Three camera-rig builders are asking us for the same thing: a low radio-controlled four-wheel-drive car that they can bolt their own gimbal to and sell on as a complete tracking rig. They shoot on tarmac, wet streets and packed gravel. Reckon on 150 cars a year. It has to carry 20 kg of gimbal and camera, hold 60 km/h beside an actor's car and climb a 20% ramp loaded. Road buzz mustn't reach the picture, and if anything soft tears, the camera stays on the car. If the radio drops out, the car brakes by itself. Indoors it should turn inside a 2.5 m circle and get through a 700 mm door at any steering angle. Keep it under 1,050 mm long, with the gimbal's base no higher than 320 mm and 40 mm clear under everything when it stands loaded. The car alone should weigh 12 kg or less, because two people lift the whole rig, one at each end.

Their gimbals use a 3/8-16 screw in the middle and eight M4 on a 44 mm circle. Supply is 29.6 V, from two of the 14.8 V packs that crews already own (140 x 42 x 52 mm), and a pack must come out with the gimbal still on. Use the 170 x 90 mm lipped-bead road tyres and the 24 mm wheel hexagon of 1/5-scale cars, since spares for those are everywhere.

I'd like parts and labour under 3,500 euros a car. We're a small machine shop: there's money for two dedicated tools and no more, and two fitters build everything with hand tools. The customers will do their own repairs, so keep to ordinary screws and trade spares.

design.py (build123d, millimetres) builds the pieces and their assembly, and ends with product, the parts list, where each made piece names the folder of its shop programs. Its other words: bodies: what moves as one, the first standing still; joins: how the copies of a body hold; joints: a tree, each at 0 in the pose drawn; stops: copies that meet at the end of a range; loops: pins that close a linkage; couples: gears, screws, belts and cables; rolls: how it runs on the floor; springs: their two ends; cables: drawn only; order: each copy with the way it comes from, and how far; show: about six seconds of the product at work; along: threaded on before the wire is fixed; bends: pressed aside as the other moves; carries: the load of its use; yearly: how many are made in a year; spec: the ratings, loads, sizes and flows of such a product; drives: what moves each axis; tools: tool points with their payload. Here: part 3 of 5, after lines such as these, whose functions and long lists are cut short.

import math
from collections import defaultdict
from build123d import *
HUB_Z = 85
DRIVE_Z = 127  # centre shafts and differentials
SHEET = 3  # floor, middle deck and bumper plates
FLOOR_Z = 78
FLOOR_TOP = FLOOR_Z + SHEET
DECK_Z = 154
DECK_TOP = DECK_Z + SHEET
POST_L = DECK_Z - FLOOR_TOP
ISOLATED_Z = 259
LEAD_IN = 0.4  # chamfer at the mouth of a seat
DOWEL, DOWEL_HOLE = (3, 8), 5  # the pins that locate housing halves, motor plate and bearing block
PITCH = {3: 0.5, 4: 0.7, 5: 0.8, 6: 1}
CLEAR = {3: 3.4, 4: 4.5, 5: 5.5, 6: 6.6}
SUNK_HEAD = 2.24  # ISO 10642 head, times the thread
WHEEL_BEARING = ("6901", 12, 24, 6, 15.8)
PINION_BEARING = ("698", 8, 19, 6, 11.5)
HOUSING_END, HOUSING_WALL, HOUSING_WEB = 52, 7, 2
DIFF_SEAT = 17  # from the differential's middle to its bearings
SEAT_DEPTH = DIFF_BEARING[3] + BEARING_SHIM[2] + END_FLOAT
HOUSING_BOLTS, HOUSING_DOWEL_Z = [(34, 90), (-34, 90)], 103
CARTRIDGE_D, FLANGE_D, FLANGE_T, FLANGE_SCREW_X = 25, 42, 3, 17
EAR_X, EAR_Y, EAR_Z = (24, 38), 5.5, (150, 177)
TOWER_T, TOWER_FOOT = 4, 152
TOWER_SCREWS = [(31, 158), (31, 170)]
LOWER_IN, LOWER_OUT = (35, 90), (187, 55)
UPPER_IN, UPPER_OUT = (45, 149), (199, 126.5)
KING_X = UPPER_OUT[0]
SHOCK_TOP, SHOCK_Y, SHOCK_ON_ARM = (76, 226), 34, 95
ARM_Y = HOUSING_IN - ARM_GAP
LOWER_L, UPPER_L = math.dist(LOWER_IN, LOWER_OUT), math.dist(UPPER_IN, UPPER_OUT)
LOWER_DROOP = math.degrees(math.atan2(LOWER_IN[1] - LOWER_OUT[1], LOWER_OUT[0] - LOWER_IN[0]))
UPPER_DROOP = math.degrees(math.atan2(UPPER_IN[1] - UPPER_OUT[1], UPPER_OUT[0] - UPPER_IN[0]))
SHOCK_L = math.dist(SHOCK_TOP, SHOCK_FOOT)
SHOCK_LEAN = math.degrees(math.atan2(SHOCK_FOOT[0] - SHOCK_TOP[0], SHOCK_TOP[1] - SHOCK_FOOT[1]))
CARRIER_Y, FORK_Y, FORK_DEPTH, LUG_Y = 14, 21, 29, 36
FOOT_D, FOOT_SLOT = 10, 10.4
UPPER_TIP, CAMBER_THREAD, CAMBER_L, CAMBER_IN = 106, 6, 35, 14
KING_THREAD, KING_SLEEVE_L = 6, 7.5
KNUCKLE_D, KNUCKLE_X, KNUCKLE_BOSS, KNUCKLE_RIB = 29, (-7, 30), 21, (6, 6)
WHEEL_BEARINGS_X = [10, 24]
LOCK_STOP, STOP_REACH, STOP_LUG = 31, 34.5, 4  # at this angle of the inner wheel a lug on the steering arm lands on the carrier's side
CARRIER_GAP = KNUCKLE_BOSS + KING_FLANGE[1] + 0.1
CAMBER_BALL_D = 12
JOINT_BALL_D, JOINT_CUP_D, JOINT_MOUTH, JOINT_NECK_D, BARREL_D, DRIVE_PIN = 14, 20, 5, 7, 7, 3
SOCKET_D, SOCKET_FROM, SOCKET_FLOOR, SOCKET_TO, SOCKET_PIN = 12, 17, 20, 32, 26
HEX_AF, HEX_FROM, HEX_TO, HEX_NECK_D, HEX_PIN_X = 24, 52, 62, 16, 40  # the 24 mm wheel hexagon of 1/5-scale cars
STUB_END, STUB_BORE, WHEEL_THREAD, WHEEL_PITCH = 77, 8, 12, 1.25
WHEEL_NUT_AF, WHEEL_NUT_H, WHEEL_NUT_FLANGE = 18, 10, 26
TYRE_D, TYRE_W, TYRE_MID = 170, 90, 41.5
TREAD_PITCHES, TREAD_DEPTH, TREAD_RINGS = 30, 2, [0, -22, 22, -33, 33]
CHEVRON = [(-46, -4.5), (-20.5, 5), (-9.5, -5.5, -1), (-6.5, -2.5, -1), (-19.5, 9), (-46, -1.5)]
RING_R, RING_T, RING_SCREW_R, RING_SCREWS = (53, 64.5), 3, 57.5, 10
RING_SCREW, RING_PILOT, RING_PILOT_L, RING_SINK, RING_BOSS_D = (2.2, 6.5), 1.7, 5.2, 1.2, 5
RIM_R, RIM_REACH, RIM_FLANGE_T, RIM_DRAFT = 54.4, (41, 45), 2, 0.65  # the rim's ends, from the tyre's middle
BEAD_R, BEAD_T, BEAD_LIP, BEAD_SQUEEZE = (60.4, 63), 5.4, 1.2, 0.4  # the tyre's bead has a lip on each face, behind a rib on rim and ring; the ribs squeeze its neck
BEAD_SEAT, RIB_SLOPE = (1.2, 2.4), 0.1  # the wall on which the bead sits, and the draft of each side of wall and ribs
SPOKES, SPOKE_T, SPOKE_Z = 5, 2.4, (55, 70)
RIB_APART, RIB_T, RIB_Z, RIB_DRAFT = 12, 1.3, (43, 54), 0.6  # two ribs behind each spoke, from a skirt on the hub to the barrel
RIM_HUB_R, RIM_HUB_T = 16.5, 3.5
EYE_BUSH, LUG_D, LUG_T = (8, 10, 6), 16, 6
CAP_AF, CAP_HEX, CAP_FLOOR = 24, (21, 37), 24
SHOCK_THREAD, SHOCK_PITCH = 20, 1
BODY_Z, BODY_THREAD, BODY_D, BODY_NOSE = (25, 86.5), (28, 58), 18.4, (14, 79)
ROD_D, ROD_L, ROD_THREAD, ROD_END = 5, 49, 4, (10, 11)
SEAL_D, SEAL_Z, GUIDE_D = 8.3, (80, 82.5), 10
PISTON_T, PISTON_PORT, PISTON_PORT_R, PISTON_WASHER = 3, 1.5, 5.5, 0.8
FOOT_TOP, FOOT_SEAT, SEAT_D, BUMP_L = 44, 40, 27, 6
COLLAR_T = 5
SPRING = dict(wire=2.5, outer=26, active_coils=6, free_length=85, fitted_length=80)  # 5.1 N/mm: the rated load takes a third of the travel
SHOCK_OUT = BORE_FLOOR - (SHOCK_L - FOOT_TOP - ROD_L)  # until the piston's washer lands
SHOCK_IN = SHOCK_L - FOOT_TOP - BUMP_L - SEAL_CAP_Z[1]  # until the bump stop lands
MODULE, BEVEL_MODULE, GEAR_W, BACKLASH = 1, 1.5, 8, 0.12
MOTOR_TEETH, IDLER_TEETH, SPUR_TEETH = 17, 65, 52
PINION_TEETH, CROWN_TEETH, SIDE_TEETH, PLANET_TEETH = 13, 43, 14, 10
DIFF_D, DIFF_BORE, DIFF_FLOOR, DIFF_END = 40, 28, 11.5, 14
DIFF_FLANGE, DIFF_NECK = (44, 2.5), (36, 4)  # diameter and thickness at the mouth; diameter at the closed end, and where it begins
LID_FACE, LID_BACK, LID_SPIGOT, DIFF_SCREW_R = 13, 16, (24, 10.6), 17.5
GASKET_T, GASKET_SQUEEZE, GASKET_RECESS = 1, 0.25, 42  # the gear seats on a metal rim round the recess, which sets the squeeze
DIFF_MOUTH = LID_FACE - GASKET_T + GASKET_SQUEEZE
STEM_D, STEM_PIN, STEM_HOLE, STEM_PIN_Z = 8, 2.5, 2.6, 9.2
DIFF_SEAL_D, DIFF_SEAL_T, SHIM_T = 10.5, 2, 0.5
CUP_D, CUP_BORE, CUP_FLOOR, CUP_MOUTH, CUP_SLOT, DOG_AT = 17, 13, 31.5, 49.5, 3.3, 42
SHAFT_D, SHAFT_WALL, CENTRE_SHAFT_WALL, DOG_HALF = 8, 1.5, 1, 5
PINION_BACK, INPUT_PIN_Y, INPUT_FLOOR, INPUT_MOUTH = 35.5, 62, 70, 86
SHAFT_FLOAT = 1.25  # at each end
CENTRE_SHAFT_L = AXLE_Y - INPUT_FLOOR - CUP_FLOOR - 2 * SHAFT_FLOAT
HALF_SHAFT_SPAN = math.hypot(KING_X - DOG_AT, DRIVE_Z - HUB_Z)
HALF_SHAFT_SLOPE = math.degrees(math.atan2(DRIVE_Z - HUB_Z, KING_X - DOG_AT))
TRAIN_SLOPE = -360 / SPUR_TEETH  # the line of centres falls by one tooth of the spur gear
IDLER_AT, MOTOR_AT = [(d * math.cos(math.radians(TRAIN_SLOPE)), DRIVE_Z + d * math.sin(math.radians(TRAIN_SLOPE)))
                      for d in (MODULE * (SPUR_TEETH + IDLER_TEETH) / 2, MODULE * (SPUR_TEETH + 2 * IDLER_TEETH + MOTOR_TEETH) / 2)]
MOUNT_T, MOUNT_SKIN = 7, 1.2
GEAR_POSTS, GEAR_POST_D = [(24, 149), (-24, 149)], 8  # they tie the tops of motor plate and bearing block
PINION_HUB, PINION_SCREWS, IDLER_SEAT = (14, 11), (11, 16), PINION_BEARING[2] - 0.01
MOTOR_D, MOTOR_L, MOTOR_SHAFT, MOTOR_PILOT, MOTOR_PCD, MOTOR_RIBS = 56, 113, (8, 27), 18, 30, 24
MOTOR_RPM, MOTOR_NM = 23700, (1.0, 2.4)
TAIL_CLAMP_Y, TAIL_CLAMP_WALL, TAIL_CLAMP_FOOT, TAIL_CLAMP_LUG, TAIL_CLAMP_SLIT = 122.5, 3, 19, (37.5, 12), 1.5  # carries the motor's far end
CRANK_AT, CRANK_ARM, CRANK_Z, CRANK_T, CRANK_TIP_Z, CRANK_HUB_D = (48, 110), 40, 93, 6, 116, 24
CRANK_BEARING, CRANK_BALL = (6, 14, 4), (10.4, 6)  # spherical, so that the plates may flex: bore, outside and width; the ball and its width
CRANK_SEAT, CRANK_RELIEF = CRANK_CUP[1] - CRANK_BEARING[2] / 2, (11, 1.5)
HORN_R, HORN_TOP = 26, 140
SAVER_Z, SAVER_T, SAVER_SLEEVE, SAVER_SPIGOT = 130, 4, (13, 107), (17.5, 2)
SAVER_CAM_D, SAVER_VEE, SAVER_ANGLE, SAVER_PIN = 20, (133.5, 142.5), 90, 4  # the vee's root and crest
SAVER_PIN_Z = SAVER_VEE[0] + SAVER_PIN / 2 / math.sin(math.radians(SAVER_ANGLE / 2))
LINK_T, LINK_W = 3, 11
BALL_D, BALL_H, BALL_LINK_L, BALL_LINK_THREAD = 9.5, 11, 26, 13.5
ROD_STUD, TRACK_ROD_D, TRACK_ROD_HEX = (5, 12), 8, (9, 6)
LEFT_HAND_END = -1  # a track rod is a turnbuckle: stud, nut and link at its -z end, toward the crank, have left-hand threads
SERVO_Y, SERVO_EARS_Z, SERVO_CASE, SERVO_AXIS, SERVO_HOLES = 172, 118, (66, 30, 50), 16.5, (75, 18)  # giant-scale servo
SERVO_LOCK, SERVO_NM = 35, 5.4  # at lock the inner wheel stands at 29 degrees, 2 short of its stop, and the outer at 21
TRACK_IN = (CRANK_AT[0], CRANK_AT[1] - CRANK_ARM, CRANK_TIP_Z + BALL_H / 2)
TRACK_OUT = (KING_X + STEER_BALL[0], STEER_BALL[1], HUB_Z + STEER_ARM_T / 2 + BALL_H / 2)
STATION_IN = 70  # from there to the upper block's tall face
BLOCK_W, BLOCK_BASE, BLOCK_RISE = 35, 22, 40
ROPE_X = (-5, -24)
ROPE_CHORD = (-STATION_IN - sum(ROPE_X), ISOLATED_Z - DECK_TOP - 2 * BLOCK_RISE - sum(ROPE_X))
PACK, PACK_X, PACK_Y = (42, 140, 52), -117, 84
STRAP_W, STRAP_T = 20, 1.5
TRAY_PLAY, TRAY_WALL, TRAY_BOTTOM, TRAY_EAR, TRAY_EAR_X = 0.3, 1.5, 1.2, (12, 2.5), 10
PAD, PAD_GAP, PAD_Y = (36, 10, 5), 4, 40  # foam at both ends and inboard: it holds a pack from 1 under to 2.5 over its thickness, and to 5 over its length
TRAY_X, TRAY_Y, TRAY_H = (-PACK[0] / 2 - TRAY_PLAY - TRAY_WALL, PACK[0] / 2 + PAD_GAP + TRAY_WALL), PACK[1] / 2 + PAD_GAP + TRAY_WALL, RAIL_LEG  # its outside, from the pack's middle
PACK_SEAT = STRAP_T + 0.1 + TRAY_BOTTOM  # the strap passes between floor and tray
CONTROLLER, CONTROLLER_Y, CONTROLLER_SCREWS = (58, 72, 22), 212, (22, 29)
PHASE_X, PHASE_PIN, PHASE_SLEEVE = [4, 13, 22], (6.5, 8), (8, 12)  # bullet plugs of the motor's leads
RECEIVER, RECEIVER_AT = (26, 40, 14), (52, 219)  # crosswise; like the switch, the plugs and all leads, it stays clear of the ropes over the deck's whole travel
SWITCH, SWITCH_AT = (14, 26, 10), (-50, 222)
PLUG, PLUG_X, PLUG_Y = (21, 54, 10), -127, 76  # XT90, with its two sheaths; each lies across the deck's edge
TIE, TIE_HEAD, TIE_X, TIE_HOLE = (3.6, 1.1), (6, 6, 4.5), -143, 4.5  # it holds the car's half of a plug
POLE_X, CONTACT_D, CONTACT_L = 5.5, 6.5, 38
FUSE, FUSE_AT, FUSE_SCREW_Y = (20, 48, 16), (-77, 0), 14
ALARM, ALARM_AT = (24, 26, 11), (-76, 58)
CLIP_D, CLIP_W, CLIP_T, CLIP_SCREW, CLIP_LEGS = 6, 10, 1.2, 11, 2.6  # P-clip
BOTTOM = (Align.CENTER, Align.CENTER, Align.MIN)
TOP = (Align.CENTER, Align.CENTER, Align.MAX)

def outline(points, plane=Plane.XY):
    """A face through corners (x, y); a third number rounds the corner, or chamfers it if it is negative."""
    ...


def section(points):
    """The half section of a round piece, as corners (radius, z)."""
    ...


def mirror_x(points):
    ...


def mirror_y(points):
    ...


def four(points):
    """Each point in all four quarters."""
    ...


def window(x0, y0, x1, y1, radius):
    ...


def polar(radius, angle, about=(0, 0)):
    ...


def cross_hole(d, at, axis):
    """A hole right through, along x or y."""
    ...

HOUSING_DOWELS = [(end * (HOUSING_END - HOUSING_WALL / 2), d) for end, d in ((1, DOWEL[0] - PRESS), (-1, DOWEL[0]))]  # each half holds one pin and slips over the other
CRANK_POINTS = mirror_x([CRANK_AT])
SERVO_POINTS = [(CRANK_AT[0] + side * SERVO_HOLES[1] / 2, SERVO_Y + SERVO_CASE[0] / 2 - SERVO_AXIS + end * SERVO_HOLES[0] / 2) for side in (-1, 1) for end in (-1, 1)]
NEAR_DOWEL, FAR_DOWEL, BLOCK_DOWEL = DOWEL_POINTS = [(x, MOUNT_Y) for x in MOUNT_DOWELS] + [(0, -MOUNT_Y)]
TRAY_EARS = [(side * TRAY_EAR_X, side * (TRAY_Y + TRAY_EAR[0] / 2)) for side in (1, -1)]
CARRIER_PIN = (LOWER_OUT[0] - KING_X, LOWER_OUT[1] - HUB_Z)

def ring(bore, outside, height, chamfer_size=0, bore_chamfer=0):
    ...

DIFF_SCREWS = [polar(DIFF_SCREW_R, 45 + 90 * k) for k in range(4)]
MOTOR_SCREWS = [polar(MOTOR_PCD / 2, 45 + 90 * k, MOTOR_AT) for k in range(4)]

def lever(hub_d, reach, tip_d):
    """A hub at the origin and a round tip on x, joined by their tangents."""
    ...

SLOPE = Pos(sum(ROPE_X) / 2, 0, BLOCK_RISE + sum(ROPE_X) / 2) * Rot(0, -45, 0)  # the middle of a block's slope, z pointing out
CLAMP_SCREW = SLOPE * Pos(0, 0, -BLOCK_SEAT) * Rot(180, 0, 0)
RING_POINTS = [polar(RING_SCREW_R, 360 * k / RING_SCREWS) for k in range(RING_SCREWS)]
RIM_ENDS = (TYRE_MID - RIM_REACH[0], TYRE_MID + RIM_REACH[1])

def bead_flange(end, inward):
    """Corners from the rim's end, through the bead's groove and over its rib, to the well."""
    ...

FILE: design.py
def make_rim():
    (low, high), inside, (hub_z, spoke_z) = RIM_ENDS, RING_R[0], SPOKE_Z
    waist, hub_top, corner = inside - RIM_DRAFT, HEX_TO + RIM_HUB_T, (HEX_AF + 0.2) / math.sqrt(3)
    with BuildPart() as rim:
        revolve(section([(inside, low), *bead_flange(low, 1), *bead_flange(high, -1)[::-1], (waist + 0.3, high),
                         (waist, spoke_z + SPOKE_T, 0.7), (RIM_HUB_R, hub_z + SPOKE_T, 1), (RIM_HUB_R - 0.3, hub_top, 1.5), (WHEEL_THREAD / 2 + 0.25, hub_top), (WHEEL_THREAD / 2 + 0.1, HEX_FROM + 1),
                         (RIM_HUB_R - 1.9, HEX_FROM + 1), (RIM_HUB_R - 1.7, RIB_Z[0]), (RIM_HUB_R - 0.2, RIB_Z[0]), (RIM_HUB_R, hub_z, 1), (waist, spoke_z, 0.5)]))
        with PolarLocations(0, SPOKES, start_angle=180 / SPOKES):
            add(spoke_ribs())
        with BuildSketch(Plane.XY.offset(HEX_TO)):
            RegularPolygon(corner, 6)
        extrude(amount=HEX_FROM - HEX_TO, taper=-0.6, mode=Mode.SUBTRACT)
        extrude(spoke_windows(), spoke_z + SPOKE_T + 1, mode=Mode.SUBTRACT)
        with Locations((0, 0, low + BEAD_T / 2), (0, 0, high - BEAD_T / 2)):
            with PolarLocations(RING_SCREW_R, RING_SCREWS):
                Cylinder(RING_BOSS_D / 2, BEAD_T)
                Box(RING_SCREW_R - RIM_R + 0.5, RING_BOSS_D / 2, BEAD_T, align=(Align.MAX, Align.CENTER, Align.CENTER))
        with Locations(*[(x, y, z) for x, y in RING_POINTS for z in (low, high)]):
            Cylinder(RING_PILOT / 2, 2 * RING_PILOT_L, mode=Mode.SUBTRACT)
    return rim.part


def spoke_ribs():
    (hub_z, spoke_z), first, last = SPOKE_Z, RIM_HUB_R - 1, RING_R[0] + 0.5
    root = RIB_T / 2 + (spoke_z - RIB_Z[0]) * math.tan(math.radians(RIB_DRAFT))
    with BuildPart() as ribs:
        for y in (RIB_APART / 2, -RIB_APART / 2):
            extrude(outline([(y - RIB_T / 2, RIB_Z[0]), (y + RIB_T / 2, RIB_Z[0]), (y + root, spoke_z + 1), (y - root, spoke_z + 1)], Plane.YZ), last, dir=(1, 0, 0))
        revolve(section([(first, RIB_Z[0]), (RIM_HUB_R, RIB_Z[0]), (last, RIB_Z[1]), (last, spoke_z + 1), (first, hub_z + 1)]), mode=Mode.INTERSECT)
    return ribs.part


def spoke_windows():
    edge = RING_R[0] - RIM_DRAFT - 0.8
    tips = [polar(edge, a) for a in (-25, 0, 25)]
    nose = [polar(6, a, (37, 0)) for a in (128, 180, 232)]
    face = Face(Wire([Edge.make_three_point_arc(*tips), Edge.make_line(tips[2], nose[0]), Edge.make_three_point_arc(*nose), Edge.make_line(nose[2], tips[0])]))
    face = face.fillet_2d(2.5, face.vertices().sort_by(Axis.X)[-2:])
    return [Rot(0, 0, 360 * k / SPOKES) * face for k in range(SPOKES)]


def make_bead_ring():
    (inside, outside), rib = RING_R, BEAD_R[1]
    with BuildPart() as bead_ring:
        revolve(section([(inside, 0), (rib, 0), (rib + RIB_SLOPE, -BEAD_LIP), (outside - RIB_SLOPE, -BEAD_LIP), (outside, 0), (outside - 0.1, RING_T, 2), (inside + 0.1, RING_T, -1)]))
        with Locations(*[(x, y, RING_T) for x, y in RING_POINTS]):
            CounterBoreHole(2.5 / 2, 4.8 / 2, RING_SINK)
    return bead_ring.part


def make_tyre():
    crown, half = TYRE_D / 2, TYRE_W / 2
    tread = lambda depth: [(crown - depth, 14, 200), (crown - depth - 2.4, half - 2 - 0.6 * depth, 9 - depth)]
    (seat, lip), neck = BEAD_R, BEAD_LIP - BEAD_SQUEEZE / 2
    bead = lambda end: [(RING_R[1] + 0.5, end - neck), (lip, end - neck), (lip, end), (seat, end), (seat, end - BEAD_T), (lip, end - BEAD_T), (lip, end - BEAD_T + neck), (RING_R[1] + 1, end - BEAD_T + neck)]
    sides = [[(r, side * z, *rest) for r, z, *rest in [*tread(0), (71, half, 8), *bead(end), (71, half - 2.2, 6), *tread(3.6)[::-1]]] for side, end in zip((-1, 1), RIM_REACH)]
    with BuildPart() as groove:
        with BuildSketch(Plane((crown - 10, 0, 0), (0, 0, 1), (1, 0, 0))):
            add(outline(CHEVRON))
            with Locations((-1.5, 4)):
                Rectangle(5, 1.2, rotation=-40)
        extrude(amount=12)
    with BuildPart() as grooves:
        with PolarLocations(0, TREAD_PITCHES):
            with Locations(Rot(0, 0, 0), Rot(180, 0, 0)):
                add(groove.part)
        revolve(Rot(0, 0, 180 / TREAD_PITCHES) * section(mirror_y([*tread(TREAD_DEPTH), (70, half + 1)])), mode=Mode.SUBTRACT)
    with BuildPart() as tyre:
        revolve(section(sides[1] + sides[0][::-1]))
        for z in TREAD_RINGS:
            floor = crown - 1 - abs(z) / 22
            revolve(section([(floor, z - 0.6), (crown + 1, z - 0.6), (crown + 1, z + 0.6), (floor, z + 0.6)]), mode=Mode.SUBTRACT)
        add(grooves.part, mode=Mode.SUBTRACT)
    return tyre.part


def make_tyre_liner():
    with BuildPart() as liner:
        revolve(section(mirror_y([(TYRE_D / 2 - 5.2, 34, 5), (0.97 * RIM_R, 34, 1)])))
    return liner.part


# ---- Bought units
def make_motor_can():
    radius, ribs = MOTOR_D / 2, []
    for k in range(MOTOR_RIBS):
        z = -12 - 3.5 * k
        ribs += [(radius, z), (radius - 1.5, z), (radius - 1.5, z - 1.7), (radius, z - 1.7)]
    shaft = MOTOR_SHAFT[0] / 2 + 0.03
    with BuildPart() as can:
        revolve(section([(shaft, 2), (MOTOR_PILOT / 2 - 0.02, 2), (MOTOR_PILOT / 2 - 0.02, 0), (radius, 0, -1), *ribs, (radius, -MOTOR_L, -2), (0, -MOTOR_L), (0, 3 - MOTOR_L), (shaft, 3 - MOTOR_L),
                         (shaft, 12 - MOTOR_L), (25, 12 - MOTOR_L), (25, -12), (shaft, -12)]))
        with PolarLocations(MOTOR_PCD / 2, 4, start_angle=45):
            Hole(4 / 2, 10)
    return can.part


def make_motor_stator():
    return ring(29, 50, MOTOR_L - 30)


def make_motor_rotor():
    radius, length = MOTOR_SHAFT[0] / 2, MOTOR_SHAFT[1]
    with BuildPart() as rotor:
        revolve(section([(0, length), (radius, length, -0.5), (radius, -12.1), (6, -12.1), (6, -20), (14, -20), (14, 20 - MOTOR_L), (6, 20 - MOTOR_L), (6, 12.1 - MOTOR_L), (radius, 12.1 - MOTOR_L),
                         (radius, 4 - MOTOR_L), (0, 4 - MOTOR_L)]))
        with Locations((radius + 1.2, 0, length)):
            Box(4, 2 * radius, 18, align=TOP, mode=Mode.SUBTRACT)
    return rotor.part


def make_servo_case():
    """The ears' underside lies on z = 0, and the long end points to +y."""
    (length, width, height), middle = SERVO_CASE, SERVO_CASE[0] / 2 - SERVO_AXIS
    with BuildPart() as case:
        with BuildSketch(Plane.XY.offset(14)):
            with Locations((0, middle)):
                RectangleRounded(width, length, 2)
        extrude(amount=-height)
        with BuildSketch():
            with Locations((0, middle)):
                RectangleRounded(width, SERVO_HOLES[0] + 9, 3)
                with GridLocations(SERVO_HOLES[1], SERVO_HOLES[0], 2, 2):
                    Circle(CLEAR[4] / 2, mode=Mode.SUBTRACT)
        extrude(amount=4)
        with Locations((0, 0, 14)):
            Cylinder(9, 2, align=BOTTOM)
        with Locations((0, 0, 16)):
            Hole(4.03, 12)
    return case.part


def make_servo_horn():
    top = HORN_TOP - SERVO_EARS_Z
    with BuildPart() as horn:
        extrude(Pos(0, 0, 16.1) * lever(16, HORN_R, 10), top - 16.1)
        with Locations((0, 0, 4.1)):
            Cylinder(4, 12, align=BOTTOM)
        with Locations((0, 0, top)):
            Cylinder(3.5, 2, align=BOTTOM)
        with Locations((HORN_R, 0)):
            Hole(4 / 2)
    return horn.part


def make_ball_link():
    """Its shank points along x."""
    with BuildPart() as link:
        Cylinder(7, 5.5)
        revolve(outline([(6, 0), (6, 2.7), (11, 2.9), (14, 4.5), (BALL_LINK_L, 4.5, -0.4), (BALL_LINK_L, ROD_STUD[0] / 2), (BALL_LINK_L - BALL_LINK_THREAD, ROD_STUD[0] / 2), (BALL_LINK_L - BALL_LINK_THREAD, 0)]), Axis.X)
        Sphere(BALL_D / 2 + 0.02, mode=Mode.SUBTRACT)
    return link.part


def link_ball(d, neck, bore, below, above):
    with BuildPart() as ball:
        Sphere(d / 2)
        with Locations((0, 0, -below)):
            Cylinder(neck / 2, below + above, align=BOTTOM)
            Cylinder(d, below + above, align=BOTTOM, mode=Mode.INTERSECT)
        Hole(bore / 2)
    return ball.part


def make_link_ball():
    return link_ball(BALL_D, 6, 4.1, BALL_H / 2, BALL_H / 2)


CAMBER_LINK_L = UPPER_L - UPPER_TIP - 5.2


def make_camber_link():
    with BuildPart() as link:
        Cylinder(9, 6)
        revolve(outline([(7.5, 0), (7.5, 3), (12, 5.5), (20, 5.5), (22, 7.5), (CAMBER_LINK_L, 7.5, -1), (CAMBER_LINK_L, CAMBER_THREAD / 2), (CAMBER_LINK_L - 19, CAMBER_THREAD / 2), (CAMBER_LINK_L - 19, 0)]), Axis.X)
        Sphere(6.02, mode=Mode.SUBTRACT)
    return link.part


def make_camber_ball():
    return link_ball(CAMBER_BALL_D, 8, KING_THREAD + 0.03, UPPER_OUT[1] - HUB_Z - KNUCKLE_BOSS - KING_SLEEVE_L, CAMBER_BALL_D / 2)


def make_battery_pack():
    with BuildPart() as pack:
        Box(*PACK, align=BOTTOM)
        fillet(pack.edges(), 3)
    return pack.part


def make_battery_tray():
    """Its walls and their foam pads stop the pack on all four sides; the strap passes under its raised bottom."""
    (left, right), (ear, ear_t) = TRAY_X, TRAY_EAR
    inside = window(left + TRAY_WALL, TRAY_WALL - TRAY_Y, right - TRAY_WALL, TRAY_Y - TRAY_WALL, 2)
    with BuildPart() as tray:
        with BuildSketch():
            with Locations(*[(x, y - math.copysign(ear / 4, y)) for x, y in TRAY_EARS]):
                RectangleRounded(ear, 1.5 * ear, 3)
            with Locations(*TRAY_EARS):
                Circle(CLEAR[4] / 2, mode=Mode.SUBTRACT)
        extrude(amount=ear_t)
        extrude(window(left, -TRAY_Y, right, TRAY_Y, 2 + TRAY_WALL), TRAY_H)
        extrude(inside, PACK_SEAT - TRAY_BOTTOM, mode=Mode.SUBTRACT)
        extrude(Pos(0, 0, PACK_SEAT) * inside, TRAY_H, mode=Mode.SUBTRACT)
        chamfer(tray.faces().sort_by(Axis.Z)[-1].inner_wires()[0].edges(), LEAD_IN)
        Box(2 * PACK[0], STRAP_W + 2, PACK_SEAT - TRAY_BOTTOM, align=BOTTOM, mode=Mode.SUBTRACT)
    return tray.part


def make_tray_pad():
    """Its sticky back lies on z = 0."""
    with BuildPart() as pad:
        Box(*PAD, align=BOTTOM)
    return pad.part


def make_battery_strap():
    """Round the pack and its tray."""
    flank = lambda wall, side, t: [(wall + side * t, STRAP_T + 0.1 - t, t), (wall + side * t, TRAY_H), (side * (PACK[0] / 2 + t), PACK_SEAT + PACK[2] + t, 2.5 + t)]
    hoop = lambda t: outline(flank(TRAY_X[1], 1, t) + flank(TRAY_X[0], -1, t)[::-1], Plane.XZ)
    with BuildPart() as strap:
        extrude(hoop(STRAP_T), STRAP_W / 2, both=True)
        extrude(hoop(0), STRAP_W / 2, both=True, mode=Mode.SUBTRACT)
    return strap.part


def make_controller_case():
    width, length, height = CONTROLLER
    with BuildPart() as case:
        with BuildSketch():
            RectangleRounded(width, length, 5)
        extrude(amount=height)
        with Locations(*[(x, y, 0) for x, y in four([CONTROLLER_SCREWS])]):
            Cylinder(3 / 2, 8, align=BOTTOM, mode=Mode.SUBTRACT)
        with Locations(*[Pos(x, -length / 2, height / 2) * Rot(90, 0, 0) for x in PHASE_X]):
            Hole(PHASE_PIN[0] / 2, PHASE_PIN[1] + 1)
    return case.part


def make_phase_plug():
    (pin_d, pin_l), (sleeve_d, sleeve_l) = PHASE_PIN, PHASE_SLEEVE
    with BuildPart() as plug:
        revolve(section([(0, -pin_l), (pin_d / 2, -pin_l, -0.8), (pin_d / 2, 0), (sleeve_d / 2, 0), (sleeve_d / 2, sleeve_l, -1), (0, sleeve_l)]))
    return plug.part


def make_controller_fins():
    with BuildPart() as fins:
        Box(CONTROLLER[0] - 2, 50, 2, align=BOTTOM)
        with GridLocations(0, 6, 1, 9):
            Box(CONTROLLER[0] - 2, 2, 10, align=BOTTOM)
    return fins.part


def make_controller_fan():
    with BuildPart() as fan:
        with BuildSketch():
            RectangleRounded(CONTROLLER[0] - 2, 54, 6)
            Circle(21, mode=Mode.SUBTRACT)
        extrude(amount=12)
        chamfer(fan.faces().sort_by(Axis.Z)[-1].outer_wire().edges(), 3)
        Cylinder(10, 12, align=BOTTOM)
        with Locations((0, 0, 11)):
            with PolarLocations(15.5, 6):
                Box(13, 2, 2)
        with Locations((0, 0, 5)):
            with PolarLocations(14.5, 7):
                Box(11, 9, 0.8, rotation=(40, 0, 0))
    return fan.part


def small_box(size):
    with BuildPart() as box:
        Box(*size, align=BOTTOM)
        fillet(box.edges().filter_by(Axis.Z), 2)
    return box.part


def make_receiver():
    with BuildPart() as receiver:
        add(small_box(RECEIVER))
        with Locations((0, RECEIVER[1] / 2 - 6, RECEIVER[2])):
            with GridLocations(4, 0, 4, 1):
                Box(2.8, 8, 6, align=BOTTOM)  # the servo plugs, in their sockets
    return receiver.part


def make_power_switch():
    with BuildPart() as switch:
        add(small_box(SWITCH))
        with Locations((0, 4, SWITCH[2])):
            Cylinder(4, 2, align=BOTTOM)
    return switch.part


def make_battery_plug():
    """A mated pair; its sheaths cover the solder cups."""
    with BuildPart() as plug:
        Box(*PLUG)
        fillet(plug.edges().filter_by(Axis.Y), 3)
        for side in (-1, 1):
            cross_hole(CONTACT_D, (side * POLE_X, 0, 0), "y")
    return plug.part


def make_plug_contact():
    """A pin in its socket, with a solder cup at each end."""
    with BuildPart() as contact:
        revolve(section(mirror_y([(CONTACT_D / 2, CONTACT_L / 2, -0.5), (0, CONTACT_L / 2)])))
    return contact.part


def make_fuse():
    with BuildPart() as fuse:
        Box(*FUSE, align=BOTTOM)
        fillet(fuse.edges().filter_by(Axis.Y).group_by(Axis.Z)[-1], 4)
        with Locations(*[(0, side * FUSE_SCREW_Y) for side in (1, -1)]):
            Cylinder(4 / 2, 6, align=BOTTOM, mode=Mode.SUBTRACT)
    return fuse.part


def make_voltage_alarm():
    with BuildPart() as alarm:
        add(small_box(ALARM))
        with Locations(*[(x, ALARM[1] / 2 - 7, ALARM[2]) for x in (-6, 6)]):
            Cylinder(5.5, 3, align=BOTTOM)
    return alarm.part


# ---- Standard parts
def bearing_ring(bearing, outer):
    _, bore, outside, width, inner = bearing
    return ring(inner + 0.6, outside, width, 0.3) if outer else ring(bore, inner, width, bore_chamfer=0.25)


def make_crank_bearing_ball():
    with BuildPart() as ball:
        Sphere(CRANK_BALL[0] / 2)
        Cylinder(CRANK_BALL[0], CRANK_BALL[1], mode=Mode.INTERSECT)
        Hole(CRANK_BEARING[0] / 2)
    return ball.part


def make_crank_bearing_race():
    _, outside, width = CRANK_BEARING
    with BuildPart() as race:
        Cylinder(outside / 2, width)
        chamfer(race.edges().filter_by(GeomType.CIRCLE), 0.3)
        Sphere(CRANK_BALL[0] / 2, mode=Mode.SUBTRACT)
    return race.part


def socket_screw(head, d, length, top, key):
    """head: corners from under the head to its top."""
    with BuildPart() as screw:
        revolve(section([(0, -length), (d / 2, -length, -0.11 * d), *head, (0, top)]))
        with BuildSketch(Plane.XY.offset(top)):
            RegularPolygon(key / 2, 6, major_radius=False)
        extrude(amount=-0.4 * d, mode=Mode.SUBTRACT)
    return screw.part


def sunk_screw(d, length):
    return socket_screw([(d / 2, (1 - SUNK_HEAD) * d / 2), (SUNK_HEAD * d / 2, 0)], d, length, 0, d / 2 + 0.5)


def button_screw(d, length):
    return socket_screw([(d / 2, 0), (0.95 * d, 0), (0.95 * d, 0.12 * d), (0.75 * d, 0.38 * d), (0.42 * d, 0.55 * d)], d, length, 0.55 * d, d / 2 + 0.5)


def cap_screw(d, length):
    return socket_screw([(d / 2, 0), (0.75 * d + 0.5, 0), (0.75 * d + 0.5, d, -0.08 * d)], d, length, d, d - 1)


def set_screw(d, length):
    return socket_screw([(d / 2, 0)], d, length, 0, d / 2)


def shoulder_screw(shoulder, length, d, thread):
    """The shoulder seats on z = 0."""
    head, top, neck, neck_l = shoulder / 2 + 2, length + shoulder / 2 + 1.5, d / 2 - 0.7 * PITCH[d], 3 * PITCH[d]
    return socket_screw([(d / 2, -neck_l), (neck, -neck_l), (neck, 0), (shoulder / 2 - 0.02, 0), (shoulder / 2 - 0.02, length), (head, length), (head, top, -0.35)], d, thread, top, shoulder / 2)


def tapping_screw(d, length):
    with BuildPart() as screw:
        revolve(section([(0, -length), (0.1 * d, -length), (d / 2, 0.8 * d - length), (d / 2, 0), (0.95 * d, 0), (0.95 * d, 0.8 * d, -0.3 * d), (0, 0.8 * d)]))
        with Locations((0, 0, 0.8 * d)):
            Box(d, 0.25 * d, 0.8 * d, mode=Mode.SUBTRACT)
            Box(0.25 * d, d, 0.8 * d, mode=Mode.SUBTRACT)
    return screw.part


def nut(d, across, height, insert=0):
    corner = across / math.sqrt(3)
    collar = [(0.47 * across, height), (0.47 * across, height + insert, -0.5)] if insert else [(across / 2 - 0.1, height)]
    with BuildPart() as piece:
        with BuildSketch():
            RegularPolygon(corner, 6)
        extrude(amount=height + insert)
        revolve(section([(d / 2, 0), (across / 2 - 0.1, 0), (corner + 0.1, 0.07 * across), (corner + 0.1, height - 0.07 * across), *collar, (d / 2, height + insert)]), mode=Mode.INTERSECT)
    return piece.part


def make_wheel_nut():
    with BuildPart() as wheel_nut:
        add(nut(WHEEL_THREAD, WHEEL_NUT_AF, WHEEL_NUT_H - 2, 2))
        revolve(section([(WHEEL_THREAD / 2, 0), (WHEEL_NUT_FLANGE / 2, 0), (WHEEL_NUT_FLANGE / 2, 1.5), (WHEEL_NUT_AF / 2 - 1, 3), (WHEEL_THREAD / 2, 3)]))
    return wheel_nut.part


def dowel(d, length):
    with BuildPart() as pin:
        revolve(section([(0, 0), (d / 2, 0, -0.1 * d), (d / 2, length, -0.1 * d), (0, length)]))
    return pin.part


def spring_pin(d, length):
    with BuildPart() as pin:
        revolve(section([(0.3 * d, 0), (d / 2, 0, -0.1 * d), (d / 2, length, -0.1 * d), (0.3 * d, length)]))
        Box(0.12 * d, d, length, align=(Align.CENTER, Align.MAX, Align.MIN), mode=Mode.SUBTRACT)
    return pin.part


def flanged_bush(sizes, flange):
    """The flange stands on z = 0, and the length counts it in."""
    (bore, outside, length), (flange_d, flange_t) = sizes, flange
    with BuildPart() as bush:
        revolve(section([(bore / 2, flange_t - length), (outside / 2, flange_t - length, -0.3), (outside / 2, 0), (flange_d / 2, 0), (flange_d / 2, flange_t), (bore / 2, flange_t, -0.3)]))
    return bush.part


def make_cable_clip():
    """The lead runs along y, and the screw lies at +x."""
    end = CLIP_SCREW + CLIP_W / 2
    with BuildPart() as clip:
        with BuildSketch(Plane.XZ):
            Rectangle(end, CLIP_LEGS, align=(Align.MIN, Align.MIN))
            with Locations((0, CLIP_D / 2 + CLIP_T)):
                Circle(CLIP_D / 2 + CLIP_T)
                Circle(CLIP_D / 2, mode=Mode.SUBTRACT)
            with Locations((0, CLIP_LEGS / 2)):
                Rectangle(end, CLIP_LEGS - 2 * CLIP_T, align=(Align.MIN, Align.CENTER), mode=Mode.SUBTRACT)
        extrude(amount=CLIP_W / 2, both=True)
        fillet(clip.edges().filter_by(Axis.Z).group_by(Axis.X)[-1], 0.4 * CLIP_W)
        with Locations((CLIP_SCREW, 0)):
            Hole(4.4 / 2)
    return clip.part


def make_cable_tie():
    """Drawn tight round a plug and the deck, whose top lies on z = 0."""
    width, thickness = TIE
    hoop = lambda t: Plane.YZ * outline(mirror_x([(PLUG[0] / 2 + t, -SHEET - t, t), (PLUG[0] / 2 + t, PLUG[2] + t, 3 + t)]))
    with BuildPart() as tie:
        extrude(hoop(thickness), width / 2, both=True)
        extrude(hoop(0), width / 2, both=True, mode=Mode.SUBTRACT)
        with Locations((0, 0, PLUG[2])):
            Box(*TIE_HEAD, align=BOTTOM)
    return tie.part


def make_collar_screw():
    """M3 x 4; its nylon tip ends on z = 0."""
    with BuildPart() as screw:
        with Locations((0, 0, 4)):
            add(set_screw(3, 3.25))
        Cylinder(0.75, 1, align=BOTTOM)
    return screw.part


def threaded_rod(d, length):
    with BuildPart() as rod:
        revolve(section([(0, 0), (d / 2, 0, -0.5), (d / 2, -length, -0.5), (0, -length)]))
    return rod.part


def o_ring(bore, cord):
    with BuildPart() as seal:
        Torus((bore + cord) / 2, cord / 2)
    return seal.part


# ---- Assembly: every copy gets its place, its body and its step at once
# Every machine screw and stud that has no lock nut goes in with medium threadlocker; gears, cups and joints are greased.
PLACES, BODIES = defaultdict(list), defaultdict(list, chassis=[])
JOINS, JOINTS, LOOPS, COUPLES, STOPS, SPRINGS, BENDS, DRIVES, WHEELS = ([] for _ in range(9))
X, Y, Z = (1, 0, 0), (0, 1, 0), (0, 0, 1)
BELOW = (0, 0, -1)
HERE, DOWN = Location(), Rot(180, 0, 0)
TO_X, TO_Y = {side: Rot(0, 90 * side, 0) for side in (1, -1)}, {side: Rot(-90 * side, 0, 0) for side in (1, -1)}  # turn a piece's z that way


def up(z):
    return Pos(0, 0, z)


def on(points, z, turn=HERE):
    return [Pos(x, y, z) * turn for x, y in points]


def point(frame, *at):
    return [round(value, 4) for value in (frame * Pos(*at) if at else frame).position]


def heading(frame, way):
    return [round(value, 6) for value in (frame * Pos(*way)).position - frame.position]


def joint(name, carrier, frame, axis, kind="hinge", **words):
    """The body of the same name turns or slides on its carrier."""
    JOINTS.append({"name": name, "type": kind, "on": carrier, "moves": name, "at": point(frame), "axis": heading(frame, axis), **words})


def loop(first, second, frame, axis, **words):
    LOOPS.append({"between": [first, second], "at": point(frame), "axis": heading(frame, axis), **words})


class Group:
    """Pieces that are put together on the bench, in a frame of their own."""

    def __init__(self, name, frame=HERE, body="chassis"):
        self.name, self.frame, self.body, self.steps = name, frame, body, []

    def copy(self, piece, place, body):
        PLACES[piece].append(self.frame * place)
        BODIES[body or self.body].append(f"{piece}-{len(PLACES[piece])}")
        return BODIES[body or self.body][-1]

    def put(self, piece, *places, way=Z, travel=30, body=None, join=None, **words):
        """way: where each copy comes from, in its own frame."""
        step = None
        for place in places or [HERE]:
            name, source = self.copy(piece, place, body), heading(self.frame * place, way)
            if step is None or step.get("from") != source:
                step = {"put": [], **(words or {"from": source, "travel": travel})}
                self.steps.append(step)
            step["put"].append(name)
            if join:
                JOINS.append([name, *join])
        return name

    def unit(self, parts, place, way=Z, travel=30):
        """The parts of one bought unit, each as (piece, its place in the unit, body)."""
        names = [self.copy(piece, place * at, body) for piece, at, body in parts]
        self.steps.append({"put": names, "from": heading(self.frame * place, way), "travel": travel})
        return names

    def bearing(self, name, place, inner, outer, way=Z, travel=30):
        return self.unit([(f"{name} inner ring", HERE, inner), (f"{name} outer ring", HERE, outer)], place, way, travel)

    def pin(self, d, length, place, kind="Dowel", **words):
        """A hardened dowel pin or a spring pin, centred on its place."""
        return self.put(f"{kind} pin {d}x{length}", place * up(-length / 2), travel=length + 20, **words)

    def fit(self, group, way=Z, travel=60):
        """way: where the finished group comes from, in its own frame."""
        self.steps += [{"group": group.name, "steps": group.steps}, {"put": [f"@{group.name}"], "from": heading(group.frame, way), "travel": travel}]


def differential(name, frame, gear):
    # Side gears, planets and output cups are free to turn in the cup, but stand in its body, as when the car runs straight
    halves = Group(f"{name} cup", frame, name), Group(f"{name} lid", frame * DOWN, name)
    case, lid = halves
    case.put("Differential cup")
    wheel, outputs = lid.put(gear, DOWN), []
    for half in halves:
        half.bearing("Differential bearing", up(DIFF_SEAT), name, "chassis")
        outputs.append(half.put("Output cup", travel=40))
        half.put("Output seal", up(DIFF_FLOOR + DIFF_SEAL_T / 2), way=BELOW)
        half.put("Shim", up(DIFF_FLOOR - SHIM_T), way=BELOW)
        half.pin(STEM_PIN, 12, up(STEM_PIN_Z) * TO_X[1])  # a slip fit: the side gear's pocket shuts it in
        if half is lid:  # the gear's rim is in the way: the pin is lowered beside the stem first
            half.steps[-1] = {"put": half.steps[-1]["put"], "path": [heading(half.frame, (11, 0, 0)), heading(half.frame, (0, 0, -20))]}
        half.put("Side gear", way=BELOW)
    for k in range(2):  # each pin takes its two planets along, and drops into its slots
        cross = Group(f"{name} planets {k + 1}", frame * Rot(0, 0, 90 * k), name)
        cross.put("Planet pin", TO_X[1] * Rot(0, 0, 180 * k))
        cross.put("Planet gear", *[Rot(0, 0, turn) * TO_X[1] * Rot(0, 0, k * 180 / PLANET_TEETH) for turn in (0, 180)])
        case.fit(cross, BELOW, 30)
    case.put("Set screw M4x4", up(STEM_PIN_Z) * TO_X[1] * up(DIFF_NECK[0] / 2 + 0.2))  # with thread sealant, once the silicone oil is in
    case.put("Differential gasket", up(-DIFF_MOUTH - GASKET_T), way=BELOW)
    case.fit(lid, travel=30)
    case.put("Countersunk screw M3x12", *on(DIFF_SCREWS, -LID_BACK, DOWN))
    return case, wheel, outputs


def dog_end(group, tube, place):
    ball = group.put("Dog ball", place)
    pin = group.pin(DRIVE_PIN, 18, place * TO_Y[1], join=(ball, "press"))
    JOINS.append([pin, tube, "press"])
    return pin


def half_shaft(name, hub, output_cup):
    """From the stub axle through the pinned joint to the ball end."""
    shaft = Group(f"{name} half shaft", hub, f"{name} half shaft")
    sloped = Rot(0, HALF_SHAFT_SLOPE - 90, 0)
    ball = shaft.put("Joint ball", sloped)
    shaft.put("Joint barrel", TO_X[1] * TO_Y[-1], body=f"{name} barrel")
    stub = shaft.put("Stub axle", TO_X[1], body=f"{name} wheel")
    joint_pin = shaft.pin(DRIVE_PIN, JOINT_CUP_D, HERE, body=f"{name} wheel", join=(stub, "press"))
    tube = shaft.put("Half shaft", sloped * up(SOCKET_FLOOR))
    shaft.pin(DRIVE_PIN, SOCKET_D, sloped * up(SOCKET_PIN) * TO_Y[1], "Spring", join=(ball, "press"))
    outer_boot = shaft.put("Outer boot", sloped, travel=HALF_SHAFT_SPAN + 20, join=(tube, "press"))
    BENDS.extend([[outer_boot, stub], [outer_boot, joint_pin]])  # its sleeve lies on the cup and the pin's ends, and goes with them as the joint swings
    dog_pin = dog_end(shaft, tube, sloped * up(HALF_SHAFT_SPAN))
    # Its neck is stretched open on a fitting cone, passed over the ball and its pin, and let go on the shaft.
    BENDS.append([shaft.put("Inner boot", sloped * up(HALF_SHAFT_SPAN) * Rot(0, 180, 0), join=(tube, "press"), in_place="opened"), output_cup])
    return shaft, dog_pin


def shock(name, frame, side, arm):
    tube, rod = f"{name} body", f"{name} rod"
    unit, plunger, foot = Group(name, frame, tube), Group(rod, frame * up(FOOT_TOP - SHOCK_L), rod), -SHOCK_L
    body = unit.put("Shock body")
    collar = up(foot + FOOT_SEAT + SPRING["fitted_length"])
    unit.put("Spring collar", collar, way=BELOW, travel=100)  # first: its thread passes neither cap
    unit.put("Collar screw", collar * up(COLLAR_T / 2) * TO_X[1] * up(SHOCK_THREAD / 2), travel=10)
    unit.put("Rod seal", up(-sum(SEAL_Z) / 2), way=BELOW)
    unit.put("Rod guide", up(-BODY_Z[1]), way=BELOW)
    seal_cap = unit.put("Seal cap", way=BELOW)
    plunger.put("Shock rod")
    washer = plunger.put("Washer M4", up(ROD_L))
    plunger.put("Piston", up(ROD_L + PISTON_WASHER))
    plunger.put("Washer M4", up(ROD_L + PISTON_WASHER + PISTON_T))
    plunger.put("Lock nut M4", up(ROD_L + 2 * PISTON_WASHER + PISTON_T))
    unit.fit(plunger, travel=120)
    unit.put("Bladder", up(-CAP_FLOOR))  # on the oil, with which the body is filled first
    cap = unit.put("Shock cap", Rot(0, 0, 90 - 90 * side))
    unit.put("Eye bush", TO_Y[side] * up(-LUG_T / 2), join=(cap, "press"))
    bump_stop = unit.put("Bump stop", up(foot + FOOT_TOP), way=BELOW, body=rod)
    spring = unit.put("Shock spring", up(foot + FOOT_SEAT), way=BELOW, travel=100)
    unit.put("Shock foot", up(foot), way=BELOW, body=rod)
    unit.put("Standoff", TO_Y[side] * up(TOWER_T / 2 - SHOCK_Y), way=BELOW, body="chassis")
    joint(tube, "chassis", frame, Y)
    joint(rod, tube, frame * up(foot), Z, "slide")
    loop(rod, arm, frame * up(foot), Y)
    SPRINGS.append({"copy": spring, "from": [tube, point(frame, 0, 0, foot + FOOT_SEAT + SPRING["fitted_length"])], "to": [rod, point(frame, 0, 0, foot + FOOT_SEAT)]})
    return unit, [washer, body], [bump_stop, seal_cap]


def arm_angle(shock_length):
    """Between a lower arm and the line from its pin to the shock's eye."""
    base = math.dist(LOWER_IN, SHOCK_TOP)
    return math.degrees(math.acos((base**2 + SHOCK_ON_ARM**2 - shock_length**2) / (2 * base * SHOCK_ON_ARM)))


BUMP, DROOP = [round(arm_angle(length) - arm_angle(SHOCK_L), 2) for length in (SHOCK_L - SHOCK_IN, SHOCK_L + SHOCK_OUT)]
LOWER_FRAME = Pos(LOWER_IN[0], 0, LOWER_IN[1]) * Rot(0, LOWER_DROOP, 0)
UPPER_FRAME = Pos(UPPER_IN[0], 0, UPPER_IN[1]) * Rot(0, UPPER_DROOP, 0)
HUB_FRAME = Pos(KING_X, 0, HUB_Z)


def bushes(group, seat, place, half_width):
    group.put("Arm bush", *[place * TO_Y[side] * up(half_width) for side in (1, -1)], join=(seat, "press"))


def hinge(group, pin, place, half_span):
    group.put(pin, place * TO_Y[1], travel=2 * half_span + 20)
    group.put("Lock nut M4", *[place * TO_Y[side] * up(half_span) for side in (1, -1)])

def corner(name, frame, flipped, drive, output_cup):
    lower, upper, carrier, knuckle, wheel = [f"{name} {part}" for part in ("lower arm", "upper arm", "carrier", "knuckle", "wheel")]
    centre, camber = frame * HUB_FRAME, up(UPPER_OUT[1] - HUB_Z)
    hub = Group(f"{name} hub", centre, carrier)
    block = hub.put("Hub carrier")
    hub.put("King pin bush", *[turn * up(CARRIER_GAP) * DOWN for turn in (HERE, DOWN)], travel=10, join=(block, "press"))
    bushes(hub, block, Pos(CARRIER_PIN[0], 0, CARRIER_PIN[1]), CARRIER_Y)
    upright = Group(knuckle, centre, knuckle)
    stop_lug = upright.put("Knuckle", DOWN if flipped else HERE)
    for x, way in zip(WHEEL_BEARINGS_X, (BELOW, Z)):
        upright.bearing("Wheel bearing", TO_X[1] * up(x), wheel, knuckle, way, 40)
        if way == BELOW:
            upright.put("Wheel spacer", TO_X[1] * up(x + WHEEL_BEARING[3]), body=wheel)
    hub.fit(upright, X, 40)
    hub.put("King pin sleeve", *[turn * up(KNUCKLE_BOSS) for turn in (HERE, DOWN)], body=knuckle)
    hub.put("Button screw M6x16", DOWN * up(KNUCKLE_BOSS + KING_SLEEVE_L), body=knuckle)
    shaft, dog_pin = half_shaft(name, centre, output_cup)
    hub.fit(shaft, (-1, 0, 0), 130)
    hexagon = hub.put("Wheel hexagon", TO_X[1], travel=60, body=wheel)
    hub.pin(4, HEX_NECK_D, Pos(HEX_PIN_X, 0, 0), "Spring", body=wheel, join=(hexagon, "press"))

    top = Group(upper, frame * UPPER_FRAME, upper)
    bushes(top, top.put("Upper arm"), HERE, ARM_Y)
    top.put("Camber stud", TO_X[1] * up(UPPER_TIP - CAMBER_IN + CAMBER_L))
    top.put("Nut M6", TO_X[1] * up(UPPER_TIP))
    top.unit([("Camber link", Rot(0, 0, 180), upper), ("Camber ball", Rot(0, -UPPER_DROOP, 0), knuckle)], Pos(UPPER_L, 0, 0), X)

    whole = Group(name, frame, lower)
    bushes(whole, whole.put("Lower arm", LOWER_FRAME), LOWER_FRAME, ARM_Y)
    whole.fit(hub, Z, 60)
    hinge(whole, "Outer hinge pin", LOWER_FRAME * Pos(LOWER_L, 0, 0), FORK_Y)
    whole.fit(top)
    whole.put("Button screw M6x35", HUB_FRAME * camber * up(CAMBER_BALL_D / 2), travel=50, body=knuckle)

    # The car's weight and the road move the arm against its two springs.
    joint(lower, "chassis", frame * LOWER_FRAME, Y, range=[BUMP, DROOP], holds_by="load")
    joint(upper, "chassis", frame * UPPER_FRAME, Y)
    joint(carrier, lower, frame * LOWER_FRAME * Pos(LOWER_L, 0, 0), Y)
    joint(knuckle, carrier, centre, Z)
    joint(wheel, knuckle, centre * Pos(WHEEL_BEARINGS_X[1], 0, 0), X)
    joint(f"{name} barrel", wheel, centre, Z)
    joint(shaft.name, f"{name} barrel", centre, Y)
    loop(upper, knuckle, centre * camber, Z, type="ball")
    loop(drive, shaft.name, frame * Pos(DOG_AT, 0, DRIVE_Z), Y, type="slot", along=heading(frame, X))
    # Not teeth, but a pin whose two ends stay in the cup's slot; at full lock the wheel leads or lags it by up to 8 degrees
    COUPLES.append({"follows": wheel, "drive": drive, "ratio": -1 if flipped else 1, "between": [dog_pin, output_cup]})
    for side, number in ((1, 1), (-1, 2)):
        unit, extended, closed = shock(f"{name} shock {number}", frame * Pos(SHOCK_TOP[0], side * SHOCK_Y, SHOCK_TOP[1]) * Rot(0, -SHOCK_LEAN, 0), side, lower)
        whole.fit(unit, Z, 30)
        whole.put("Shock screw", LOWER_FRAME * Pos(SHOCK_ON_ARM, 0, 0) * TO_Y[side] * up(SHOCK_Y - FOOT_SLOT / 2))
    STOPS.append({"joint": knuckle, "at": -LOCK_STOP if flipped else LOCK_STOP, "between": [stop_lug, block]})
    STOPS.extend([{"joint": lower, "at": DROOP, "between": extended}, {"joint": lower, "at": BUMP, "between": closed}])
    return whole


SHIM_SEAT = up(DIFF_SEAT + SEAT_DEPTH) * DOWN


def housing_half(unit, name, turn):
    half = Group(name, unit.frame * turn)
    half.pin(*DOWEL, Pos(0, HOUSING_DOWELS[0][0], HOUSING_DOWEL_Z) * TO_X[-1], join=(half.put("Axle housing"), "press"))
    half.put("Bearing shim", up(DRIVE_Z) * TO_X[1] * SHIM_SEAT)  # a dab of grease holds it
    unit.fit(half, X, 70)


def axle(end, frame):
    """Front and rear are the same unit, turned round; only the tower differs."""
    unit, drive = Group(f"{end} axle", frame), f"{end} differential"
    housing_half(unit, f"{end} first half", HERE)
    diff, crown, cups = differential(drive, frame * up(DRIVE_Z) * TO_X[1], "Crown wheel")
    unit.fit(diff, BELOW, 70)
    housing_half(unit, f"{end} second half", Rot(0, 0, 180))
    unit.put("Cap screw M4x10", *[Pos(HOUSING_WEB, y, z) * TO_X[1] for y, z in HOUSING_BOLTS])
    unit.put("Lock nut M4", *[Pos(-HOUSING_WEB, y, z) * TO_X[-1] for y, z in HOUSING_BOLTS])

    nose, face = Group(f"{end} pinion", frame * up(DRIVE_Z) * TO_Y[1], "centre differential"), HOUSING_END + FLANGE_T
    nose.put("Pinion cartridge", body="chassis")
    nose.bearing("Pinion bearing", up(PINION_BACK), nose.body, "chassis", BELOW)
    nose.bearing("Pinion bearing", up(face - PINION_BEARING[3]), nose.body, "chassis")
    nose.put("Pinion shim", up(PINION_BACK) * DOWN, up(face))
    pinion = nose.put("Bevel pinion", way=BELOW, travel=50)
    cup = nose.put("Input cup")
    nose.pin(DRIVE_PIN, 12, up(INPUT_PIN_Y) * TO_X[1], "Spring", join=(cup, "press"))
    unit.fit(nose, Z, 50)
    unit.put("Housing cap", up(DRIVE_Z) * TO_Y[-1] * up(HOUSING_END))
    unit.put("Countersunk screw M3x8", *[Pos(x, 0, DRIVE_Z) * TO_Y[side] * up(face) for side in (1, -1) for x in (FLANGE_SCREW_X, -FLANGE_SCREW_X)])
    joint(drive, "chassis", frame * up(DRIVE_Z), X)
    COUPLES.append({"follows": drive, "drive": nose.body, "ratio": heading(frame, Y)[1] * PINION_TEETH / CROWN_TEETH, "between": [crown, pinion]})

    unit.put(f"{end.capitalize()} tower", TO_Y[-1] * up(-TOWER_T / 2), way=Y)
    unit.put("Button screw M4x18", *[Pos(x, -EAR_Y, z) * TO_Y[-1] for x, z in mirror_x(TOWER_SCREWS)])
    unit.put("Lock nut M4", *[Pos(x, EAR_Y, z) * TO_Y[1] for x, z in mirror_x(TOWER_SCREWS)])
    for flipped, output in enumerate(cups):
        turn, reach = Rot(0, 0, 180 * flipped), SHOCK_Y + LUG_T / 2 + 0.1
        unit.fit(corner(corner_name(end, flipped), frame * turn, flipped, drive, output), X, 70)
        for pivot in (LOWER_FRAME, UPPER_FRAME):
            hinge(unit, "Inner hinge pin", turn * pivot, HOUSING_END)
        eye = Pos(SHOCK_TOP[0] * (-1 if flipped else 1), 0, SHOCK_TOP[1])
        unit.put("Large washer M5", *[eye * TO_Y[side] * up(reach) for side in (1, -1)])
        unit.put("Cap screw M5x85", eye * TO_Y[-1] * up(reach + 1), travel=100)
        unit.put("Lock nut M5", eye * TO_Y[1] * up(reach + 1))
    return unit


def corner_name(end, flipped):
    return f"{end} {'left' if (end == 'front') != bool(flipped) else 'right'}"


def link(group, name, rod, ends, bodies):
    """A rod between two ball links; each ball is screwed down on its lever."""
    start, finish = [Vector(end) for end in ends]
    along = (finish - start).normalized()
    turn = Plane((0, 0, 0), along, Vector(Z) - along * along.Z).location
    bar = Group(name, group.frame, name)
    bar.put(rod, Pos((start + finish) / 2) * turn * TO_X[1])
    for side, end, facing, body in zip((-1, 1), ends, (turn, turn * Rot(0, 0, 180)), bodies):
        hand = " LH" if rod == "Track rod" and side == LEFT_HAND_END else ""
        if rod == "Track rod":
            bar.put(f"Thin nut M5{hand}", Pos(end) * facing * TO_X[1] * up(BALL_LINK_L), way=BELOW)
        bar.unit([(f"Ball link{hand}", HERE, name), (f"Link ball{hand}", facing.inverse(), body)], Pos(end) * facing, (-1, 0, 0))
    group.fit(bar, Z, 15)
    for end, body in zip(ends, bodies):
        group.put("Button screw M4x16", Pos(end) * up(BALL_H / 2), body=body)
    joint(name, bodies[0], group.frame * Pos(ends[0]) * turn, X, "ball", range={"tilt": [-50, 50], "lean": [-25, 25], "turn": [-8, 8]})
    loop(name, bodies[1], group.frame * Pos(ends[1]) * turn, X, type="ball")


def steering(end, frame):
    """Its steps go straight into the car's order."""
    car, cranks = Group(end, frame), Group(f"{end} cranks", frame)
    driven, idle, bar, horn = [f"{end} {part}" for part in ("saver crank", "idler crank", "centre link", "steering")]
    cranks.put("Centre link", Pos(0, TRACK_IN[1], CRANK_Z - (LINK_T + 4) / 2), body=bar)
    for (x, y), body in zip(CRANK_POINTS, (driven, idle)):
        crank = Group(body, frame * Pos(x, y, 0), body)
        spindle = crank.put("Crank spindle", up(FLOOR_TOP + POST_L / 2) * Rot(0, 0, -90))
        lever_copy = crank.put("Bell crank", up(CRANK_Z) * Rot(0, 0, -90), way=BELOW)
        crank.pin(DRIVE_PIN, CRANK_HUB_D, up(CRANK_Z + CRANK_T / 2) * TO_X[1], "Spring", join=(lever_copy, "press"))
        if body == driven:
            crank.put("Saver spring", up(CRANK_Z + CRANK_T), travel=60)
            crank.put("Saver arm", up(SAVER_Z), travel=60)  # it yields on the spindle in a crash, but stands in its body
            crank.pin(SAVER_PIN, SAVER_CAM_D + 4, up(SAVER_PIN_Z) * TO_Y[1], join=(spindle, "press"))
        for seat in (up(FLOOR_TOP), up(DECK_Z) * DOWN):
            socket = Group(f"{body} cup {len(PLACES['Crank cup']) % 2 + 1}", crank.frame * seat)
            cup = socket.put("Crank cup")
            JOINS.append([socket.bearing("Crank bearing", up(CRANK_SEAT), None, None)[1], cup, "press"])  # the journal turns in its ball
            crank.fit(socket, BELOW, 30)
        cranks.fit(crank)
        cranks.put("Link screw", Pos(x, TRACK_IN[1], CRANK_Z) * DOWN, body=body)
        joint(body, "chassis", crank.frame * up(CRANK_Z), Z)
    car.fit(cranks, Z, 100)
    car.put("Countersunk screw M4x8", *on(CRANK_POINTS, FLOOR_Z, DOWN))
    car.put("Servo post", *on(SERVO_POINTS, FLOOR_TOP))
    car.put("Countersunk screw M4x12", *on(SERVO_POINTS, FLOOR_Z, DOWN))
    servo = Pos(CRANK_AT[0], SERVO_Y, SERVO_EARS_Z)
    parts = car.unit([("Servo case", HERE, None), ("Servo horn", HERE, horn)], servo, travel=60)
    car.put("Button screw M4x12", *on(SERVO_POINTS, SERVO_EARS_Z + 4))
    joint(horn, "chassis", frame * servo * up(10), Z, range=[-SERVO_LOCK, SERVO_LOCK], after={f"{corner_name(end, k)} lower arm": 0 for k in (0, 1)})
    joint(bar, driven, frame * Pos(*TRACK_IN[:2], CRANK_Z), Z)
    loop(bar, idle, frame * Pos(-TRACK_IN[0], TRACK_IN[1], CRANK_Z), Z)
    DRIVES.append({"joint": horn, "by": parts, "rated": SERVO_NM / 2, "peak": SERVO_NM, "speed": 300})
    link(car, f"{end} servo rod", "Servo rod", [(CRANK_AT[0] + HORN_R, y, HORN_TOP + BALL_H / 2) for y in (SERVO_Y, CRANK_AT[1])], (horn, driven))
    return car.steps


def track_rods(end, frame):
    car = Group(end, frame)
    for flipped, crank in enumerate(("saver crank", "idler crank")):
        name = corner_name(end, flipped)
        link(car, f"{name} track rod", "Track rod", [(-x if flipped else x, y, z) for x, y, z in (TRACK_IN, TRACK_OUT)], (f"{end} {crank}", f"{name} knuckle"))
    return car.steps


def gear_unit():
    """Motor, idler and centre differential on their plate."""
    unit, facing, gear_face = Group("gear unit"), TO_Y[-1], DIFF_SEAT - LID_BACK
    plate = unit.put("Motor plate", facing * up(-DIFF_SEAT - MOUNT_T))
    idler_at, motor_at = [facing * Pos(x, z, -DIFF_SEAT) for x, z in (IDLER_AT, MOTOR_AT)]
    unit.put("Idler stud", idler_at)
    clocked = motor_at * Rot(0, 0, TRAIN_SLOPE)
    motor = unit.unit([("Motor can", HERE, None), ("Motor stator", up(15 - MOTOR_L), None), ("Motor rotor", motor_at.inverse() * clocked, "motor")], motor_at * up(-MOUNT_T), BELOW, 50)
    unit.put("Countersunk screw M4x14", *[facing * Pos(x, z, -DIFF_SEAT) for x, z in MOTOR_SCREWS])
    unit.put("Motor clamp", Pos(MOTOR_AT[0], TAIL_CLAMP_Y + MOUNT_T / 2, 0) * facing, way=BELOW, join=(motor[0], "clamp"))
    pinion = unit.put("Motor pinion", clocked * up(gear_face), body="motor")
    unit.put("Set screw M4x4", *[clocked * up(gear_face + z) * TO_X[1] * up(MOTOR_SHAFT[0] / 2 - 0.8 + 4) for z in PINION_SCREWS], body="motor")
    wheel = Group("idler", idler_at * up(gear_face), "idler")
    idler = wheel.put("Idler gear", Rot(0, 0, TRAIN_SLOPE))
    JOINS.append([wheel.bearing("Pinion bearing", up(GEAR_W - PINION_BEARING[3]), "chassis", "idler")[1], idler, "press"])  # with retaining compound
    unit.fit(wheel, Z, 30)
    front, back = idler_at * up(gear_face + GEAR_W), idler_at * up(-MOUNT_T) * DOWN
    unit.put("Washer M5", front, back)
    unit.put("Button screw M5x25", front * up(1), travel=40)
    unit.put("Lock nut M5", back * up(1))
    diff, spur, _ = differential("centre differential", up(DRIVE_Z) * facing, "Spur gear")
    unit.put("Bearing shim", up(DRIVE_Z) * TO_Y[1] * SHIM_SEAT)
    unit.fit(diff, Z, 60)
    unit.put("Gear post", *[facing * place for place in on(GEAR_POSTS, -DIFF_SEAT)])
    front_end = Group("bearing block")
    block = front_end.put("Bearing block", Rot(0, 0, 180) * facing * up(-DIFF_SEAT - MOUNT_T))
    front_end.put("Bearing shim", up(DRIVE_Z) * facing * SHIM_SEAT)
    unit.fit(front_end, (0, -1, 0), 50)
    unit.put("Countersunk screw M4x14", *[Pos(x, 0, z) * TO_Y[side] * up(DIFF_SEAT + MOUNT_T) for side in (1, -1) for x, z in GEAR_POSTS])
    for place, seat in zip(on(DOWEL_POINTS, FLOOR_TOP + DOWEL_HOLE - DOWEL[1] / 2, DOWN), (plate, plate, block)):
        unit.pin(*DOWEL, place, join=(seat, "press"))
    joint("motor", "chassis", motor_at * up(-30), BELOW, after=AT_REST)
    joint("idler", "chassis", idler_at * up(gear_face + GEAR_W / 2), BELOW)
    joint("centre differential", "chassis", up(DRIVE_Z), Y)
    COUPLES.extend([{"follows": "idler", "drive": "motor", "ratio": -MOTOR_TEETH / IDLER_TEETH, "between": [idler, pinion]},
                    {"follows": "centre differential", "drive": "idler", "ratio": -IDLER_TEETH / SPUR_TEETH, "between": [spur, idler]}])
    DRIVES.append({"joint": "motor", "by": [motor[0], motor[2]], "rated": MOTOR_NM[0], "peak": MOTOR_NM[1], "speed": 6 * MOTOR_RPM})
    return unit


def centre_shaft(end, turn):
    # It floats between two cups, and stands with the bevel pinion in the body of the centre differential
    shaft = Group(f"{end} centre shaft", up(DRIVE_Z) * turn * TO_Y[-1] * up(CUP_FLOOR + SHAFT_FLOAT), "centre differential")
    tube = shaft.put("Centre shaft")
    dog_end(shaft, tube, up(DOG_HALF) * DOWN)
    dog_end(shaft, tube, up(CENTRE_SHAFT_L - DOG_HALF))
    return shaft


def station(number, frame):
    """Two blocks and two loops of rope, clamped on the bench; each clamp's screw is driven from behind its block."""
    unit = Group(f"station {number}", frame)
    blocks = {"chassis": up(DECK_TOP), "camera deck": Pos(-STATION_IN, 0, ISOLATED_Z) * Rot(0, 180, 0)}
    for body, block in blocks.items():
        unit.put("Rope block", block, way=BELOW, body=body)
    for (body, block), other in zip(blocks.items(), reversed(blocks)):
        groove = block * Pos(ROPE_X[0], 0, BLOCK_RISE + ROPE_X[0])
        rope = unit.put("Rope loop", groove, body=body, in_place="wound")
        SPRINGS.append({"copy": rope, "from": [body, point(frame * groove)], "to": [other, point(frame * groove, ROPE_CHORD[0], 0, ROPE_CHORD[1])]})
    for body, block in blocks.items():
        unit.put("Rope clamp", block * SLOPE, travel=15, body=body)
        unit.put("Countersunk screw M4x8", block * CLAMP_SCREW, body=body)
    return unit


def cable_clips(group, clips, z):
    group.put("Cable clip", *[Pos(x, y, z) * Rot(0, 0, angle) for x, y, angle in clips])
